**Background**

Voice installers need a telephone outlet that mounts in standard keystone openings: wall plates, surface boxes and blank patch panels. One person wires it on site with a 110 punch-down tool, often on a bench. Later, users only plug cords in and out. The product is a six-position, six-contact keystone jack for voice lines.

**Goals**

- Accept six solid wires, 22 to 24 AWG (copper 0.51 to 0.64 mm, insulation 0.85 to 1.05 mm).
- Protect the finished terminations from fingers and dust, keep the wire colours readable, and allow access again by hand.
- Come out of its plate from behind with one finger, under 30 N, with no tool and no neighbour disturbed.
- Last 750 matings.
- 500,000 jacks a year.

**Constraints**

- Plate: opening 14.7 x 16.5 mm; latching edges 19.3 to 19.8 mm apart, 8.0 mm behind the plate's face, on a rim up to 1.9 mm thick.
- Plug to TIA-1096-A: body 9.65 x 6.6 mm, contacts at 1.02 mm pitch, tab caught 2.4 mm behind the jack's face in a notch stepped from 6.3 to 4.06 mm wide.
- Overall size: at most 31 mm long, 25.5 mm wide and 25 mm high.
- Loads: 89 N pull on the plug, 40 N rearward tug on the wires, 30 N on each wire going in, 100 N from a thumb on the closed jack.
- Electrical: 1.5 A a contact, 150 V AC, 1,000 V withstand, category 3.
- Dry indoor rooms. Insulating materials to UL 94 V-0.

The maker is a connector firm with moulding, press, wire-forming, machining and board-assembly shops. It buys in plating, castings, springs, fasteners and other standard hardware.

The designer's answer:

Positions: x runs back from the jack's face, y from its middle plane, z up from the bench.

**What the plug, the plate and the punch tool each demand**

The plug needs six light springs at 1.02 mm pitch. The 110 tool needs six stout slots several times further apart, with solid support below. The plate needs a catch that holds over a 0.5 mm spread of openings yet yields to a finger. The hardest loads are the 89 N pull, which ends on two small shoulders in the port, and the 30 N on each wire going in.

**Getting from 1.02 mm to the wires**

1. *One strip per line, no circuit board.* A board would need six springs, six wire terminals and twelve joints. Category 3 voice asks for no compensation circuit, so one strip forms spring, run and terminal: six metal pieces and no solder.

2. *One row of six wires across the jack.* Two rows of three along the sides would allow a narrower body. But each terminal would then stand a quarter turn from its run, and the installer would trim on two sides. In one row, all wires come from the rear and are cut on one ledge. Forks 2.2 mm wide with webs of about 1 mm between them give a 3.25 mm pitch. The row spans 5 x 3.25 + 2.2 = 18.45 mm, which fits a 19.6 mm tray and a 22.8 mm body.

3. *Runs fan out flat, without crossing.* They are 0.6 mm wide, measured across the jack, and lie in grooves between block and tray. The closest pair is 0.40 mm apart, where the fan begins.

4. *Housing and terminal block are separate.* The springs must enter the port from behind, while the forks must enter their pockets from below. One moulding can't accept a one-piece contact both ways.

**The contact strip**

5. *Phosphor bronze, 0.45 mm thick.* It has to be both spring and conductor. The beam is 0.45 mm wide, so 1.5 A / 0.2025 mm² = 7.4 A/mm². Nickel covers it all, with gold on the beam for wear and tin on the fork.

6. *A folded spring.* The run passes under the port, turns through 160 degrees on a 1.5 mm inner radius, and rises rearward at 20 degrees for 7.2 mm. The fold adds spring length in a short nose. The free beam stands 3 degrees more open than it sits, so its tip rests preloaded at the end of its slot in a comb. I estimate 0.65 mm/N at the blade. With 0.55 mm of travel and 0.26 mm of preload, the force is 0.81 / 0.65 = 1.2 N. I want at least 1 N on gold.

7. *A fork with a 0.36 mm slot.* A 24 AWG copper of 0.51 mm spreads each tine by 0.075 mm. At an estimated 88 N/mm that is 6.6 N. At the root, 6.6 x 4.05 mm / 0.0635 mm³ = 420 MPa, before the slot's 0.15 mm root radius raises it. That peak has to be worked out against the chosen temper's yield.

8. *A foot under each fork.* It is 1.2 x 0.45 mm and stands on the tray. A 30 N punch gives 30 / 0.54 = 56 MPa there, but V-0 ABS yields at roughly 40 MPa. The foot must grow to at least 30 / 40 = 0.75 mm².

**Holding a wire before and after the punch**

9. *Polycarbonate block.* It is tough enough for a spring-loaded blade. Lips 0.7 mm apart, before and behind each fork, pinch the 0.85 to 1.05 mm insulation, so tugs and bends don't work the notched copper. The ledge ahead of the towers is level with the wires' seat, and the tool trims there. A fence 1.7 mm behind the towers closes the rear under the cap's skirt, where a plain shoulder would leave an opening 19.4 mm wide and 4.3 mm high for dust. Each wire leaves through a notch in the fence, 1.2 mm wide and, up to the skirt, 1.2 mm high. Round the thinnest insulation, 1.2 x 1.2 - 0.57 = 0.87 mm² stays open.

10. *Two ribs under the tray.* They stand on the bench at y = ±8.2 mm, beneath the end slots at ±8.125 mm, so a blow there doesn't roll the jack. The tray's floor is 1.7 mm thick beside the latch and about 1.3 to 1.4 mm above it.

11. *Clear polycarbonate cap.* An opaque cover would hide the colours. Twelve pushers stop 1.0 mm above the seat and keep the wires down. Two arms engage detents by 0.7 mm. The detents slope on both sides, so a straight pull opens the cap.

**Port and plate catch**

12. *ABS housing with the port in its nose.* The port is 9.9 x 6.85 mm at its inner end and widens toward the face. Each catch shoulder is 1.12 x 1.3 mm, so 89 / 2.91 = 31 MPa of bearing if the plug's tab covers both fully, against roughly 40 MPa at yield. The real overlap has to be worked out. The pull then passes to the tray's front wall and the back of the plate.

13. *A long latch, rooted at the tray's rear and pointing forward.* A latch rooted at the nose's face has only 8 mm to the plate. At 1.4 mm thick and 1.07 mm of travel it would strain 1.5 x 1.4 x 1.07 / 8² = 3.5%, too much for ABS in repeated use. The chosen arm is 20.4 mm long, 7.6 mm wide and 2.0 mm thick at its root. I estimate 7 to 10 N at the finger rib, so at most 10 x 14.4 / 5.1 = 28 MPa at the root.

14. *Tooth height and travel.* With the nose's top against one latching edge, the teeth hold by 0.57 mm in the widest opening. In the narrowest they must lift 1.07 mm. They rise about 1.3 mm before a rib under the floor stops the arm. Two fixed lugs hook the other edge.

**Holding block to housing**

15. *Prongs in front, pegs behind.* Two prongs slide under ledges in the nose and their barbs drop into windows in its floor. Two pegs on the housing enter windows in the block's rear wall and hold it down. A 40 N tug puts 40 / (2 x 1.7 x 0.5) = 24 MPa on the barbs. It acts 1.3 mm below the prongs' middle, so each 1.7 x 2.0 mm prong sees 20 / 3.4 + 20 x 1.3 / 1.13 = 29 MPa. No screws or glue are needed.

**Making half a million**

- *Housing:* injection moulded between two mould halves with front and rear slides, which form the port, the spring bay and the catch shoulders. Long faces have 0.5 degree of draft, and thick parts of the nose are cored.
- *Terminal block:* moulded along the towers. The fork pockets widen both up and down from the seat, so steel from each side forms half. Slides make the peg windows and the undersides of the detents.
- *Cap:* moulded open side down, its parting following the lower edge. A slide forms the arms' eyes.
- *Contacts:* stamped and formed in progressive dies, then plated. There are six shapes: three, and their mirror images except for the barbs, which are staggered the same way on all six. A joined frame would mean fewer tools, but it has to be parted after loading, with a risk of burrs in 0.4 mm gaps. I accept six strips.
- *Bought parts:* no finished components.

**Order of assembly**

1. Push six contacts up into the block until their barbs bite and the runs lie in their grooves.
2. Check spring height and pitch.
3. Slide the block into the housing from the rear. The springs pass through the comb, the pegs enter their windows and the prongs snap in.
4. Test continuity and withstand voltage, and gauge the port.
5. Press the cap on from above.

**Verdicts against the brief**

| Target | Verdict |
|---|---|
| 31 x 25.5 x 25 mm | Met: 28.0 over the pegs, 22.8 wide, 21.95 over the lugs |
| Plate opening and latching edges | Met nominally: nose 14.6 x 16.3 mm at its root, in 14.7 x 16.5; teeth hold by 0.57 mm or more. A 1.9 mm rim fills the 9.9 - 8.0 mm behind them, so the body must move back by the moulding tolerance |
| Plug fit | Met: 0.25 mm total clearance each way at the inner end |
| Release under 30 N | To be tested; estimate 7 to 10 N, with no tool. Side neighbours are clear if openings are over 22.8 mm apart; finger room between rows is to be tested |
| 22 to 24 AWG wires, 30 N each | Not shown: 56 MPa under the foot is too much for ABS; enlarge it, then test |
| Plug pull 89 N | To be tested; 31 MPa at the shoulders |
| Wire tug 40 N | To be tested, as is the forks' grip on the wires; 29 MPa in the prongs |
| Thumb 100 N | To be tested; estimate 34 MPa in the cap's ribs |
| 1.5 A | To be tested for heating; 7.4 A/mm² |
| 150 V, 1,000 V withstand | To be tested; 0.40 mm least gap |
| Category 3, 750 matings | To be tested |
| Colours readable | Met by the clear cap |
| Kept from fingers and dust | Fingers: met, with notches 1.2 mm wide. Dust: the fence narrows the rear to six notches, with at most 0.87 mm² open round each wire, and seams of 0.1 mm under the skirt and 0.14 mm at each end of the fence. What still passes has to be tested |
| Reopened by hand | To be tested; estimated pull 20 N |
| V-0 | V-0 resin grades specified; to be tested at the thinnest walls |
| Dry indoor rooms | No seal needed; contact ageing to be tested |
| 500,000 a year | Suits moulds and progressive dies; tooling not costed |

**Trade-offs, and what they leave open**

- A 22 AWG wire sets the tines: elastically, the root would see 420 x 0.14 / 0.075 = 784 MPa. A 24 AWG wire punched in afterwards is held with about 5 N, by estimate. If tests find that too little, the tines must be both longer and wider, as length alone softens them.
- A plug with solid outer positions overbends springs 1 and 6. They keep less preload; whether 1 N remains at the blade has to be worked out before release.
- At 22.8 mm wide, the jack can't fill panels whose openings are closer together than that, such as 24 in a 19-inch row (482.6 / 24 = 20.1 mm). The buyer has to say whether those count; if so, the body must be narrower.
- The middle wires load the floor between the two ribs, where it is thinnest. Its bending under 30 N has yet to be worked out, and may call for a thicker floor.

design.py (build123d, millimetres) builds the pieces and their assembly, and ends with product, the parts list, where each made piece names the folder of its shop programs. Its other words: bodies: what moves as one, the first standing still; joins: how the copies of a body hold; joints: a tree, each at 0 in the pose drawn; holds_by: the pair that keeps a setting, or hand, or load; stops: copies that meet at the end of a range; followers: pushed along until they touch; order: each copy with the way it comes from, and how far; show: about six seconds of the product at work; comes_out: pulls right out; part_of: the larger machine; limbs: a latch, tab or flap that bends as part of its piece; yearly: how many are made in a year; spec: the ratings, loads, sizes and flows of such a product; tools: tool points with their payload.

FILE: design.py
"""Six-contact voice keystone jack: housing, terminal block, clear cap and six stamped contacts.

x runs from the nose's face to the rear; heights count from the underside of the tray's two anvil ribs.
"""
from functools import cache
from math import atan, copysign, cos, degrees, radians, sin, tan

from build123d import *


draft, wall, edge_r, inner_r = 0.5, 1.2, 0.3, 0.5
play, side_gap, catch_gap = 0.05, 0.1, 0.15      # at seats, each side of a fit, and behind a catch
lean = tan(radians(draft))

# Rear body
front_x, length, width, corner_r = 9.9, 27.9, 22.8, 1.2
inner_w = 19.6                                   # between the side walls
base_z, floor_z, rim_z = 1.2, 5.1, 11.4          # the tray's underside, floor and top edge
floor_t, anvil_y = 1.7, 8.2                      # the floor and two ribs take the punch-down to the bench
slope_x0, slope_x1, chin_r = 15.9, 20.4, 2.5
seam_x, seam_z, seam_w, seam_depth = 13.8, 9.2, 0.2, 0.05
peg_y, peg_z, peg_w, peg_h, peg_gap = 7.1, 3.4, 1.7, 1.1, 2 * side_gap
hollow_x, apron_x = front_x + 1.5 * wall, length - wall

# Keystone nose, for a window cut for a face of 14.5 x 16 and a latching span of 19.3 to 19.8
nose_w, nose_h, nose_l, nose_z = 14.6, 16.3, 11.4, 4.1  # at its root: the draft leaves 14.4 x 16.1 at the face
nose_top = nose_z + nose_h
plate_x = 8.0                                    # lugs and teeth bear on the plate here
lug_y, lug_z, lug_w, lug_h, lug_land = 4.3, nose_top - play, 3.4, 1.6, 0.4
latch_w, latch_tip, latch_root, latch_z = 7.6, 4.6, 25.0, 2.4  # forward-pointing latch
latch_t0, latch_t1, tooth_w, tooth_h, ramp_z = 1.4, 2.0, 2.4, 0.6, 2.0
latch_gap_w, finger_z, stop_w, stop_h = latch_w + 0.8, 0.2, 1.6, 0.2
latch_travel = 1.15                              # frees the teeth in the least span, not the lugs in the greatest
latch_top = latch_z + lean * (latch_root - latch_tip)
stop_z = latch_z + lean * (front_x - latch_tip) + latch_travel

# Six-position modular port (TIA-1096-A: RJ11, RJ14, RJ25)
port_w, port_h, port_l, port_z = 9.9, 6.85, 8.6, 9.4
catch_x, tab_w, tab_h, neck_w, neck_h = 2.4, 6.3, 1.6, 4.06, 2.9
pins, pin_pitch = range(1, 7), 1.02
port_top = port_z + port_h
bay_w, comb_slot, comb_mouth = 6.6, 0.6, 0.8     # room for the springs
comb_lead, comb_land, comb_rake = 0.5, 0.2, 1.9  # the teeth are pointed below and raked behind
divider_t, divider_h, divider_l = 0.32, 0.5, 4.0
channel_w, ledge_z = 12.4, 8.2                   # room for the block's prongs
core_y, core_z, core_w, core_h = 5.2, 18.3, 1.8, 1.8  # pockets that keep the nose's walls even
prong_y, prong_w, prong_t, prong_tip, barb_x, barb = 5.15, 1.7, 2.0, 1.9, 3.4, 0.5

# Terminal block, for 110-type punch-down of 22 to 24 AWG solid wire
tower_x0, tower_x1, tower_z, tower_tip = 20.5, 25.0, 17.9, 1.2
shoulder_z0, shoulder_z1, blend_r = 10.0, 8.1, 0.8
slot_pitch, slot_w, slot_z = 3.25, 1.0, 9.8      # behind their lips, slots 2 and 5 run down into the shoulder
seat_z, sill_x = 12.0, 19.2                      # the wires' seat, and the ledge on which the tool trims them
lip_gap, lip_reach, lip_z = 0.7, 0.85, 15.1      # lips before and behind each fork pinch the insulation
throat_w, funnel_w = 1.6, 2.2                    # above its lips each slot opens into a funnel
deck_t0, deck_t1, trough_x, trough_z, pocket_z = 1.4, 1.9, 24.3, 8.5, 6.4
detent_y, detent_z, detent_w, detent = slot_pitch, 8.9, 2.0, 0.8
fence_z, gate_w = 7.6, 1.2                       # the fence's root in the shoulder, and its notch for each wire

# Cap
cap_z0, cap_z1, cap_r, skirt_z = nose_top, 19.4, 2.0, 13.2
rib_xs, rib_t, rib_h = (13.0, 15.9, 18.8), 1.1, 1.2
rib_belly = 1.5
dot_rows, dot_x, dot_step, dot_pitch, dot_r, dot_h = 3, 22.0, 1.7, 2.7, 1.3, 0.3
flutes, flute_pitch, flute_w, flute_depth, flute_reach = 7, 2.8, 0.8, 0.15, 1.3
leg_z, notch_x, notch_w, window_lead = 8.6, nose_l + 0.1, nose_w + 0.3, 0.5
pusher_w, pusher_pitch, wire_d = 1.2, 3.1, 1.0
arm_t, arm_w, arm_z, eye_z, eye_h = 1.1, 4.2, 7.2, 8.35, 2.3

# Contacts
strip_t, spring_w, run_w, taper_l = 0.45, 0.45, 0.6, 2.0
fold_x, fold_r, fold_angle, beam_l = 3.3, 1.5, 160, 7.2
preload = 3.0                                    # degrees that the free spring stands more open than it sits
fan_x0, fan_x1, bend_r, relief = 12.2, 20.2, 1.0, 0.4
fork_w, tips_w, fork_slot, mouth_w, mouth_h = 2.2, 1.7, 0.36, 1.2, 0.9
fork_top, fork_root, slot_root_r = seat_z + 2.3, seat_z - 3.6, 0.15
spur_z, spur_stagger, bite, pocket_t = 7.4, 0.35, 0.1, 0.55
fork_x, run_z = (tower_x0 + tower_x1) / 2, floor_z + play
fork_bend_x, heel_z = fork_x - strip_t / 2 - bend_r, run_z + strip_t + bend_r
fold_z, beam_rise = run_z + strip_t + fold_r, radians(180 - fold_angle)
tip_z = fold_z + (fold_r + strip_t) * cos(beam_rise) + beam_l * sin(beam_rise)


def pin_y(pin):
    return (pin - 3.5) * pin_pitch


def slot_y(pin):
    return (pin - 3.5) * slot_pitch


def neck_y(pin):
    """The run meets its fork at the edge nearer the jack's middle."""
    return slot_y(pin) - copysign((fork_w - run_w) / 2, slot_y(pin))


def cap_top(x):
    return cap_z0 + (cap_z1 - cap_z0) * (x - front_x) / (length - front_x)


def both_sides(half, middle=0):
    """A symmetric outline from the points of its right half."""
    return [(middle + u, v) for u, v in half] + [(middle - u, v) for u, v in reversed(half)]


def span(u0, u1, v0, v1):
    """A rectangle in the open sketch, from its edges."""
    Polygon((u0, v0), (u1, v0), (u1, v1), (u0, v1), align=None)


def beam_outline():
    """A spring's beam, along and across: it narrows from the fold to pass the plug's slots."""
    return [(u, v) for v, u in both_sides([(run_w / 2, 0), (spring_w / 2, taper_l), (spring_w / 2, beam_l)])]


def run_outline(pin):
    """A contact's flat run in plan: from the fold, fanning out to the fork's bend."""
    stations = [(fold_x, pin_y(pin)), (fan_x0, pin_y(pin)), (fan_x1, neck_y(pin)), (fork_bend_x, neck_y(pin))]
    return [(x, y - run_w / 2) for x, y in stations] + [(x, y + run_w / 2) for x, y in reversed(stations)]


def fork_outline(pin):
    """A fork as (y, z): two tapered tines, staggered barbs below their root, and a foot that stands on the tray."""
    out, edge = copysign(1, slot_y(pin)), fork_w / 2
    neck, spur = run_w - edge, edge + lean * (seat_z - spur_z) + bite

    def tine(side):
        z = spur_z + side * out * spur_stagger
        return [(side * u, v) for u, v in [(edge, z - 0.2), (spur, z - 0.15), (spur, z), (edge, z + 0.45), (edge, fork_root),
                                           (tips_w / 2, fork_top), (mouth_w / 2, fork_top),
                                           (fork_slot / 2, fork_top - mouth_h), (fork_slot / 2, fork_root)]]

    foot = [(edge, floor_z), (neck + relief, floor_z), (neck + relief, heel_z + relief), (neck, heel_z + relief)]
    return [(slot_y(pin) + out * u, v) for u, v in [*tine(-1), *tine(1)[::-1], *foot, (neck, heel_z), (-edge, heel_z)]]


@cache
def block_side():
    """The block seen from the side: cheek, tower and shoulder."""
    slant = lean * (tower_z - tower_tip - shoulder_z0)
    with BuildSketch() as side:
        Polygon((slope_x1 + play, floor_z), (length, floor_z), (length, shoulder_z1), (tower_x1, shoulder_z0),
                (tower_x1 - slant, tower_z - tower_tip), (tower_x1 - tower_tip, tower_z), (tower_x0 + tower_tip, tower_z),
                (tower_x0 + slant, tower_z - tower_tip), (tower_x0, rim_z), (slope_x0 + play, rim_z), align=None)
        fillet([v for v in side.vertices() if v.Y > floor_z + 1 and abs(v.Y - rim_z) > 0.1], blend_r)
    return side.sketch


@cache
def body_form(inset=0, across=width):
    """The drafted form that tray, block and cap share; inset, it is the room inside the cap."""
    x0, x1 = front_x + inset, length - inset
    with BuildPart() as form:
        with BuildSketch(Plane.XZ) as side:
            Polygon((x0, base_z), (x1, base_z), (x1 - lean * (cap_z1 - base_z), cap_top(x1) - inset),
                    (x0 + lean * (cap_z0 - base_z), cap_top(x0) - inset), align=None)
            fillet(side.vertices().sort_by(Axis.Y)[-2:], cap_r - inset)
        extrude(amount=width, both=True)
        with BuildSketch(Plane.YZ), Locations((0, base_z)):
            Trapezoid(across, cap_z0, 90 - draft, align=(Align.CENTER, Align.MIN))
        extrude(amount=length, mode=Mode.INTERSECT)
        side_edges = [e for e in form.edges() if abs(e.center().Y) > 1 and e.center().Z > base_z + 1]
        fillet(side_edges, max(corner_r - inset, inner_r))
    return form.part


def make_housing():
    with BuildPart() as housing:
        # Tray, its side walls sloping down to low rails
        with BuildSketch(Plane.XZ) as side:
            Polygon((front_x, base_z), (length, base_z), (length, floor_z), (slope_x1, floor_z),
                    (slope_x0, rim_z), (front_x, rim_z), align=None)
            fillet(side.vertices().group_by(Axis.X)[0].sort_by(Axis.Y)[0], chin_r)
        extrude(amount=width, both=True)
        add(body_form(), mode=Mode.INTERSECT)
        with BuildSketch(Plane.XY.offset(floor_z)):
            span(nose_l, length + 1, -inner_w / 2, inner_w / 2)
        extrude(amount=nose_h, taper=-draft, mode=Mode.SUBTRACT)
        with BuildSketch(Plane.XY.offset(floor_z)):
            span(apron_x, length + 1, -inner_w / 2, inner_w / 2)
        extrude(amount=-floor_z, taper=draft, mode=Mode.SUBTRACT)
        with BuildPart(mode=Mode.SUBTRACT) as hollow:  # cored from below
            with BuildSketch(Plane.XY.offset(base_z)):
                span(hollow_x, apron_x - wall, -inner_w / 2, inner_w / 2)
            extrude(amount=floor_z - floor_t - base_z, taper=draft)
            fillet([e for e in hollow.edges() if e.center().Z > base_z + 1], inner_r)

        # The seam on each side wall
        with BuildPart(mode=Mode.SUBTRACT):
            with BuildSketch(Plane.XZ):
                seam = [(seam_x, 0), (seam_x, seam_z), (seam_x - (rim_z - seam_z), rim_z)]
                Polygon(*seam, *[(x - seam_w, z) for x, z in reversed(seam)], align=None)
            extrude(amount=width, both=True)
            add(body_form(across=width - 2 * seam_depth), mode=Mode.SUBTRACT)

        # An anvil rib under each end slot
        with BuildSketch(Plane.XY):
            for y in (anvil_y, -anvil_y):
                span(hollow_x, apron_x - wall, y - wall / 2, y + wall / 2)
        extrude(amount=floor_z - wall, taper=-draft)

        # Two pegs that hold the block's rear down
        with BuildSketch(Plane.YZ.offset(apron_x - wall / 2)), Locations((peg_y, peg_z), (-peg_y, peg_z)):
            RectangleRounded(peg_w, peg_h, edge_r)
        extrude(amount=1.5 * wall + 0.1)
        fillet(housing.edges().group_by(Axis.X)[-1], edge_r / 2)

        # Nose, and the two fixed lugs on it
        with BuildSketch(Plane.YZ.offset(nose_l)), Locations((0, nose_z + nose_h / 2)):
            RectangleRounded(nose_w, nose_h, edge_r)
        extrude(amount=-nose_l, taper=draft)
        with BuildSketch(Plane.YZ.offset(plate_x - lug_land)) as lugs:
            with Locations((lug_y, lug_z), (-lug_y, lug_z)):
                SlotOverall(lug_w, 2 * lug_h)
            split(bisect_by=Plane.XZ.offset(-lug_z), keep=Keep.BOTTOM)
        extrude(amount=lug_land)
        revolve(lugs.sketch.faces(), Axis((plate_x - lug_land, 0, lug_z), (0, -1, 0)), 90)

        # Latch: a tapered arm with a ramped tip, two teeth and a finger rib; a rib under the floor stops it
        with BuildSketch(Plane.YZ.offset(front_x)):
            Polygon(*both_sides([(latch_gap_w / 2, 0), (latch_gap_w / 2, stop_z + stop_h), (stop_w / 2, stop_z + stop_h),
                                 (stop_w / 2, stop_z)]), align=None)
        extrude(amount=latch_root - front_x, taper=draft, mode=Mode.SUBTRACT)
        crest_x, root_z = plate_x - lug_land, latch_top - latch_t1
        ramp_end = (crest_x - (crest_x - latch_tip) * tooth_h / ramp_z, tooth_h)
        with BuildSketch(Plane.XZ) as arm:
            Polygon((latch_tip, ramp_z), ramp_end, (front_x, tooth_h), (front_x, finger_z), (nose_l, finger_z),
                    (nose_l + wall, latch_z - latch_t0), (latch_root + 0.5, root_z), (apron_x - 0.1, base_z),
                    (apron_x - 0.1, nose_z), (latch_root, nose_z), (latch_root, latch_top), (latch_tip, latch_z), align=None)
            fillet([v for v in arm.vertices() if abs(v.X - latch_root) < 1 and v.Y < stop_z], inner_r)
        extrude(amount=latch_w / 2, both=True)
        for y in (latch_w / 2, tooth_w - latch_w / 2):
            with BuildSketch(Plane.XZ.offset(-y)):
                Polygon(ramp_end, (crest_x, 0), (plate_x, 0), (plate_x, tooth_h), align=None)
            extrude(amount=tooth_w)

        # Port, with the stepped notch whose shoulders catch the plug's tab
        with BuildSketch(Plane.YZ.offset(port_l)):
            span(-port_w / 2, port_w / 2, port_z, port_top)
        extrude(amount=-port_l, taper=-draft, mode=Mode.SUBTRACT)
        with BuildSketch(Plane.YZ):
            span(-tab_w / 2, tab_w / 2, port_top, port_top + tab_h)
            span(-neck_w / 2, neck_w / 2, port_top, port_top + neck_h)
        extrude(amount=catch_x, mode=Mode.SUBTRACT)
        with BuildSketch(Plane.YZ.offset(catch_x)):
            span(-tab_w / 2, tab_w / 2, port_top, nose_top - wall)
        extrude(amount=nose_l, taper=-draft, mode=Mode.SUBTRACT)

        # Cored from the rear: spring bay and prong channel, two pockets, and a recess behind the comb
        with BuildSketch(Plane.YZ.offset(nose_l)):
            Polygon(*both_sides([(channel_w / 2, floor_z), (channel_w / 2, ledge_z), (bay_w / 2, ledge_z),
                                 (bay_w / 2, port_z + play)]), align=None)
        extrude(amount=wall - nose_l, taper=draft, mode=Mode.SUBTRACT)
        with BuildSketch(Plane.YZ.offset(nose_l)), Locations((core_y, core_z), (-core_y, core_z)):
            RectangleRounded(core_w, core_h, inner_r)
        extrude(amount=wall - nose_l, taper=draft, mode=Mode.SUBTRACT)
        with BuildSketch(Plane.YZ.offset(port_l + wall)):
            span(-channel_w / 2, channel_w / 2, port_z, port_top)
        extrude(amount=2 * wall, taper=-draft, mode=Mode.SUBTRACT)

        # The comb guides each spring over its whole stroke and seats its tip; dividers part the folds
        with BuildSketch(Plane.YZ.offset(port_l)):
            for pin in pins:
                Polygon(*both_sides([(comb_mouth / 2, port_z), (comb_slot / 2, port_z + comb_lead), (comb_slot / 2, tip_z)],
                                    pin_y(pin)), align=None)
        extrude(amount=wall, mode=Mode.SUBTRACT)
        with BuildSketch(Plane.XZ):
            Polygon((port_l + comb_land, port_z), (port_l + wall, port_z), (port_l + wall, port_z + comb_rake), align=None)
        extrude(amount=pin_y(6), both=True, mode=Mode.SUBTRACT)
        with BuildSketch(Plane.YZ.offset(wall)), Locations((0, floor_z)), GridLocations(pin_pitch, 0, len(pins) - 1, 1):
            Rectangle(divider_t, divider_h, align=(Align.CENTER, Align.MIN))
        extrude(amount=divider_l, taper=draft)
        with BuildSketch(Plane.XY.offset(base_z)):  # windows for the prongs' barbs
            for y in (prong_y, -prong_y):
                span(prong_tip - side_gap, barb_x + catch_gap, y - prong_w / 2 - side_gap, y + prong_w / 2 + side_gap)
        extrude(amount=ledge_z - wall - base_z, mode=Mode.SUBTRACT)
    return housing.part


def make_terminal_block():
    with BuildPart() as block:
        # Tower row and shoulder; ahead of them the trimming ledge and a well, between two cheeks
        with BuildSketch(Plane.XZ):
            add(block_side())
        extrude(amount=width, both=True)
        with BuildSketch(Plane.XY.offset(floor_z)):
            span(0, sill_x - lean * (rim_z - floor_z), -inner_w / 2, inner_w / 2)
        extrude(amount=rim_z - floor_z, taper=-draft, mode=Mode.SUBTRACT)
        with BuildSketch(Plane.XY.offset(rim_z)):
            span(sill_x, fork_x, edge_r - inner_w / 2, inner_w / 2 - edge_r)
        extrude(amount=seat_z - rim_z)

        # Apron with two windows for the housing's pegs
        with BuildSketch(Plane.XY.offset(floor_z)):
            span(apron_x + play, length + 1, side_gap - inner_w / 2, inner_w / 2 - side_gap)
        extrude(amount=base_z - floor_z, taper=draft)
        add(body_form(), mode=Mode.INTERSECT)
        with BuildSketch(Plane.YZ.offset(apron_x)), Locations((peg_y, peg_z), (-peg_y, peg_z)):
            Rectangle(peg_w + peg_gap, peg_h + peg_gap)
        extrude(amount=wall, mode=Mode.SUBTRACT)

        # Deck over the contacts' runs; two prongs tuck under the nose's ledges and snap in
        with BuildSketch(Plane.XZ):
            Polygon((nose_l + play, floor_z), (tower_x0, floor_z), (tower_x0, floor_z + deck_t1),
                    (sill_x, floor_z + deck_t1), (nose_l + play, floor_z + deck_t0), align=None)
        extrude(amount=inner_w / 2 - side_gap, both=True)
        under, over, barb_z = floor_z + 0.1, ledge_z - side_gap, run_z - barb
        for y in (prong_y, -prong_y):
            with BuildSketch(Plane.XZ.offset(-y)):
                Polygon((prong_tip, under + 0.1), (barb_x - 0.4, barb_z), (barb_x, barb_z), (barb_x, under),
                        (nose_l + 2 * wall, under), (nose_l + 2 * wall, under + prong_t), (nose_l + wall, over),
                        (front_x, over), (port_l, under + prong_t + 0.1), (prong_tip, under + prong_t), align=None)
            extrude(amount=prong_w / 2, both=True)

        # Underside: cored before and behind the forks, a funnel that leads them in, and a groove for each run
        with BuildPart(mode=Mode.SUBTRACT) as trough:
            with BuildSketch(Plane.XY.offset(floor_z)):
                span(trough_x, apron_x + play, -inner_w / 2, inner_w / 2)
            extrude(amount=trough_z - floor_z, taper=draft)
            chamfer(trough.edges().group_by(Axis.Z)[-1].sort_by(Axis.X)[-1], 1.6)
        with BuildSketch(Plane.XY.offset(floor_z)):
            span(sill_x + wall, fork_bend_x, -inner_w / 2, inner_w / 2)
        extrude(amount=seat_z - wall - floor_z, taper=draft, mode=Mode.SUBTRACT)
        with BuildSketch(Plane.XZ):
            Polygon((tower_x0, floor_z), (fork_x + 0.6, floor_z), (fork_x + 0.35, pocket_z), (fork_x - 0.35, pocket_z),
                    (fork_bend_x - 0.1, run_z + strip_t + 0.2), align=None)
        extrude(amount=inner_w / 2 - edge_r, both=True, mode=Mode.SUBTRACT)
        with BuildSketch(Plane.XY.offset(floor_z)):
            for pin in pins:
                Polygon(*run_outline(pin), align=None)
            offset(amount=play, kind=Kind.INTERSECTION)
        extrude(amount=play + strip_t, mode=Mode.SUBTRACT)

        # Six wire slots with funnels, each crossed by a fork's pocket, which is narrowest at the seat
        with BuildSketch(Plane.YZ.offset(tower_x0 - 1)):
            for pin in pins:
                Polygon(*both_sides([(lip_gap / 2, seat_z), (lip_gap / 2 + lean * (lip_z - seat_z), lip_z), (throat_w / 2, lip_z + 1),
                                     (throat_w / 2, tower_z - tower_tip), (funnel_w / 2, tower_z)], slot_y(pin)), align=None)
        extrude(amount=length, mode=Mode.SUBTRACT)
        for reach in (tower_z - seat_z, pocket_z - seat_z):
            with BuildSketch(Plane.XY.offset(seat_z)), Locations((fork_x, 0)), GridLocations(0, slot_pitch, 1, len(pins)):
                Rectangle(pocket_t, fork_w)
            extrude(amount=reach, taper=-draft, mode=Mode.SUBTRACT)
        room_l = 2 * pusher_w  # room for the cap's pushers outside the lips
        with BuildSketch(Plane.XY.offset(seat_z)), Locations((fork_x, 0)):
            with GridLocations(2 * lip_reach + room_l, slot_pitch, 2, len(pins)):
                Rectangle(room_l, pusher_w + 2 * side_gap)
        extrude(amount=tower_z - seat_z, taper=-draft, mode=Mode.SUBTRACT)
        with BuildSketch(Plane.YZ.offset(fork_x + lip_reach)), Locations([(slot_y(pin), slot_z) for pin in (2, 5)]):
            RectangleRounded(slot_w, seat_z + 1 - slot_z, edge_r, align=(Align.CENTER, Align.MIN))
        extrude(amount=length, mode=Mode.SUBTRACT)

        # A fence closes the rear under the cap's skirt, notched down to the seat for each wire
        with BuildSketch(Plane.XY.offset(fence_z)):
            span(apron_x, length - side_gap, 2 * side_gap - inner_w / 2, inner_w / 2 - 2 * side_gap)
        extrude(amount=skirt_z - side_gap - fence_z, taper=draft)
        with BuildSketch(Plane.XY.offset(seat_z)), Locations((apron_x + wall / 2, 0)):
            with GridLocations(0, slot_pitch, 1, len(pins)):
                Rectangle(2 * wall, gate_w)
        extrude(amount=skirt_z - seat_z, taper=-draft, mode=Mode.SUBTRACT)

        # Two ramped detents for the cap's arms, below the ledge and clear of the wires
        root, crest = sill_x + 0.1, sill_x - detent
        for y in (detent_y, -detent_y):
            with BuildSketch(Plane.XZ.offset(-y)):
                Polygon((crest, detent_z), (root, detent_z - 0.65), (root, detent_z + 1.8),
                        (crest, detent_z + 0.2), align=None)
            extrude(amount=detent_w / 2, both=True)
    return block.part

def make_cap():
    with BuildPart() as cap:
        # Shell on the tray's rim, with a window round each end tower and a leg behind it
        with BuildSketch(Plane.XZ) as side:
            span(front_x, fork_x, rim_z, cap_z0)
            span(fork_x, length, leg_z, cap_z0)
            add(offset(block_side(), side_gap, mode=Mode.PRIVATE), mode=Mode.SUBTRACT)
            chamfer(side.vertices().sort_by_distance((tower_x0, rim_z, 0))[0], window_lead)
        extrude(amount=width, both=True)
        add(body_form(), mode=Mode.INTERSECT)
        add(body_form(wall, inner_w), mode=Mode.SUBTRACT)
        with BuildSketch(Plane.YZ.offset(tower_x1)), Locations((0, base_z)):  # the wires pass under the skirt
            Trapezoid(inner_w, skirt_z - base_z, 90 - draft, align=(Align.CENTER, Align.MIN))
        extrude(amount=length, mode=Mode.SUBTRACT)
        with BuildSketch(Plane.XY.offset(rim_z)):  # the front closes round the nose
            span(0, notch_x, -notch_w / 2, notch_w / 2)
        extrude(amount=nose_h, taper=-draft, mode=Mode.SUBTRACT)

        # Seven shallow flutes up the skirt, and six grip dots in a triangle
        with BuildPart(mode=Mode.SUBTRACT):
            with BuildSketch(Plane.XY.offset(skirt_z)), Locations((length, 0)), GridLocations(0, flute_pitch, 1, flutes):
                Rectangle(2 * flute_reach, flute_w)
            extrude(amount=cap_z0 - skirt_z, taper=-draft)
            add(body_form(flute_depth), mode=Mode.SUBTRACT)
        for row in range(dot_rows):
            x = dot_x + row * dot_step
            with Locations((x, 0, cap_top(x) + dot_h)), GridLocations(0, dot_pitch, 1, dot_rows - row):
                Sphere(dot_r, arc_size1=30, align=(Align.CENTER, Align.CENTER, Align.MAX))

        # Three ribs across the roof
        with BuildSketch(Plane.XZ):
            for x in rib_xs:
                z = cap_top(x) - wall
                Polygon(*both_sides([(rib_t / 2, z - rib_h), (rib_t / 2 + 0.03, z + 0.2)], x), align=None)
        extrude(amount=inner_w / 2, both=True)
        for x in rib_xs[:2]:  # the two that span the open well are deeper in the middle
            with BuildSketch(Plane.XY.offset(cap_top(x) - wall - rib_h)), Locations((x, 0)):
                Rectangle(rib_t, inner_w)
            with BuildSketch(Plane.XY.offset(cap_top(x) - wall - rib_h - rib_belly)), Locations((x, 0)):
                Rectangle(rib_t - 0.05, inner_w / 3)
            loft(ruled=True)

        # A wire pusher before and behind each fork
        roof_z = cap_top(fork_x) - wall / 2
        with BuildSketch(Plane.XY.offset(seat_z + wire_d)), Locations((fork_x, 0)):
            with GridLocations(pusher_pitch, slot_pitch, 2, len(pins)):
                Rectangle(pusher_w, pusher_w)
        extrude(amount=roof_z - seat_z - wire_d, taper=-draft)

        # Two arms whose eyes click over the block's detents
        with BuildSketch(Plane.XY.offset(arm_z)), Locations([(sill_x - side_gap, y) for y in (detent_y, -detent_y)]):
            Rectangle(arm_t, arm_w, align=(Align.MAX, Align.CENTER))
        extrude(amount=roof_z - arm_z, taper=-draft)
        with BuildSketch(Plane.YZ.offset(sill_x)), Locations((detent_y, eye_z), (-detent_y, eye_z)):
            Rectangle(detent_w + 2 * side_gap, eye_h, align=(Align.CENTER, Align.MIN))
        extrude(amount=-2 * arm_t, mode=Mode.SUBTRACT)
    return cap.part


def make_contact(pin):
    """Spring, flat run and insulation-displacement fork in one strip."""
    with BuildPart() as contact:
        with BuildSketch(Plane.XY.offset(run_z)):
            Polygon(*run_outline(pin), align=None)
        extrude(amount=strip_t)
        fold = Axis((fold_x, 0, fold_z), (0, 1, 0))
        with BuildSketch(Plane.YZ.offset(fold_x)):
            span(pin_y(pin) - run_w / 2, pin_y(pin) + run_w / 2, run_z, run_z + strip_t)
        revolve(axis=fold, revolution_arc=fold_angle)
        rise = Vector(cos(beam_rise), 0, sin(beam_rise))
        up = rise.cross(fold.direction)
        with BuildSketch(Plane(Vector(fold_x, pin_y(pin), fold_z) + up * fold_r, rise, up)):
            Polygon(*beam_outline(), align=None)
        extrude(amount=strip_t, dir=up)
        with BuildSketch(Plane.YZ.offset(fork_bend_x)):
            span(neck_y(pin) - run_w / 2, neck_y(pin) + run_w / 2, run_z, run_z + strip_t)
        revolve(axis=Axis((fork_bend_x, 0, heel_z), (0, -1, 0)), revolution_arc=90)
        with BuildSketch(Plane.YZ.offset(fork_x - strip_t / 2)) as fork:
            Polygon(*fork_outline(pin), align=None)
            roots = [v for v in fork.vertices() if abs(v.X - slot_y(pin)) < fork_w / 3 and heel_z + 0.1 < v.Y < seat_z]
            fillet(roots, slot_root_r)
        extrude(amount=strip_t, dir=(1, 0, 0))
    return contact.part


if __name__ == "__main__":
    assembly = Compound(children=[
        Location() * make_housing(),  # Housing-1
        Location() * make_terminal_block(),  # Terminal block-1
        Location() * make_cap(),  # Cap-1
        Location() * make_contact(1),  # Contact 1-1
        Location() * make_contact(2),  # Contact 2-1
        Location() * make_contact(3),  # Contact 3-1
        Location() * make_contact(4),  # Contact 4-1
        Location() * make_contact(5),  # Contact 5-1
        Location() * make_contact(6),  # Contact 6-1
    ])

contacts = [f"Contact {pin}-1" for pin in pins]
latch_swing = round(degrees(atan(latch_travel / (latch_root - 1 - front_x))), 1)
spring_swing = 7                                 # under a plug pushed home and down to the port's floor; 4.6 when latched
arm_swing, cap_lift = 5, 12
product = {
    "name": "Six-contact voice keystone jack",
    "yearly": 500000,
    "pieces": {
        "Housing": {"folder": "housing", "material": "ABS V0", "finish": "#eceef2 plastic"},
        "Terminal block": {"folder": "terminal_block", "material": "PC V0", "finish": "#d2b48e plastic"},
        "Cap": {"folder": "cap", "material": "PC V0", "finish": "clear"},
        # Nickel all over, gold on the springs' beams and tin on the forks
        **{f"Contact {pin}": {"folder": f"contact_{pin}", "material": "phosphor bronze", "finish": "gold"} for pin in pins},
    },
    "bodies": {"jack": ["Housing-1", "Terminal block-1", *contacts], "cap": ["Cap-1"]},
    # The forks' barbs are pressed in; once the block is home, its grooves and the tray shut each contact in
    "joins": [["Terminal block-1", "Housing-1", "snap"], *[[copy, "Terminal block-1", "press"] for copy in contacts]],
    "joints": [{"name": "cap", "type": "slide", "on": "jack", "moves": "cap", "at": [fork_x, 0, rim_z], "axis": [0, 0, 1],
                "range": [0, cap_lift], "comes_out": True, "holds_by": ["cap arms", "Terminal block-1"]}],
    "stops": [{"joint": "cap", "at": 0, "between": ["Cap-1", "Housing-1"]},
              {"joint": "latch", "at": latch_swing, "between": ["latch", "Housing-1"]}],
    "limbs": [
        {"name": "latch", "of": "Housing-1",
         "box": [[latch_tip - 1, -latch_w / 2 - 0.2, -1], [latch_root - 1, latch_w / 2 + 0.2, latch_top + 0.5]],
         "at": [latch_root - 1, 0, latch_top - latch_t1 / 2], "axis": [0, 1, 0], "range": [0, latch_swing]},
        {"name": "cap arms", "of": "Cap-1",
         "box": [[sill_x - 2, -detent_y - arm_w, arm_z - 1], [sill_x + 0.5, detent_y + arm_w, tower_z - 1]],
         "at": [sill_x - arm_t / 2, 0, tower_z - 1], "axis": [0, 1, 0], "range": [0, arm_swing]},
        *[{"name": f"spring {pin}", "of": f"Contact {pin}-1",
           "box": [[0, -bay_w, fold_z], [nose_l, bay_w, tip_z + 1]],
           "at": [fold_x - fold_r - strip_t / 2, pin_y(pin), fold_z], "axis": [0, 1, 0], "range": [0, spring_swing]}
          for pin in pins],
    ],
    "followers": [{"joint": "cap arms", "between": ["cap arms", "Terminal block-1"], "toward": -1}],
    "order": [
        {"put": ["Housing-1"]},
        {"group": "insert", "steps": [{"put": ["Terminal block-1"]}, {"put": contacts, "from": [0, 0, -1], "travel": 15}]},
        {"put": ["@insert"], "from": [1, 0, 0], "travel": 28},
        {"put": ["Cap-1"], "from": [0, 0, 1], "travel": 15},
    ],
    "show": [
        {"move": {"cap": cap_lift}, "seconds": 1.2}, {"move": {"cap": 0}, "seconds": 1.6},
        {"move": {"latch": latch_swing}, "seconds": 0.8}, {"move": {"latch": 0}, "seconds": 0.4},
        {"move": {f"spring {pin}": spring_swing for pin in pins}, "seconds": 1},
        {"move": {f"spring {pin}": 0 for pin in pins}, "seconds": 1},
    ],
    "part_of": "keystone wall plate or patch panel",
    "spec": {
        "size": [length, width, None],
        "mates": [["Housing-1", "keystone jack"], ["Housing-1", "six-position modular port, TIA-1096-A"],
                  ["Terminal block-1", "110-type punch-down slots"]],
        # The jack is tilted off its lugs as it is drawn out, by hand; wiring the new one takes cutters
        "swap": {"pull": [1, 0, 0], "grip": "Housing-1", "release": "latch", "tools": False},
        "loads": [{"on": "Housing-1", "newtons": 89, "way": [-1, 0, 0], "at": [catch_x, 0, port_top + neck_h]}],  # a pull on the plug
        "amps": {copy: 1.5 for copy in contacts}, "volts": 150, "watts": 0, "grams": 7,
    },
}
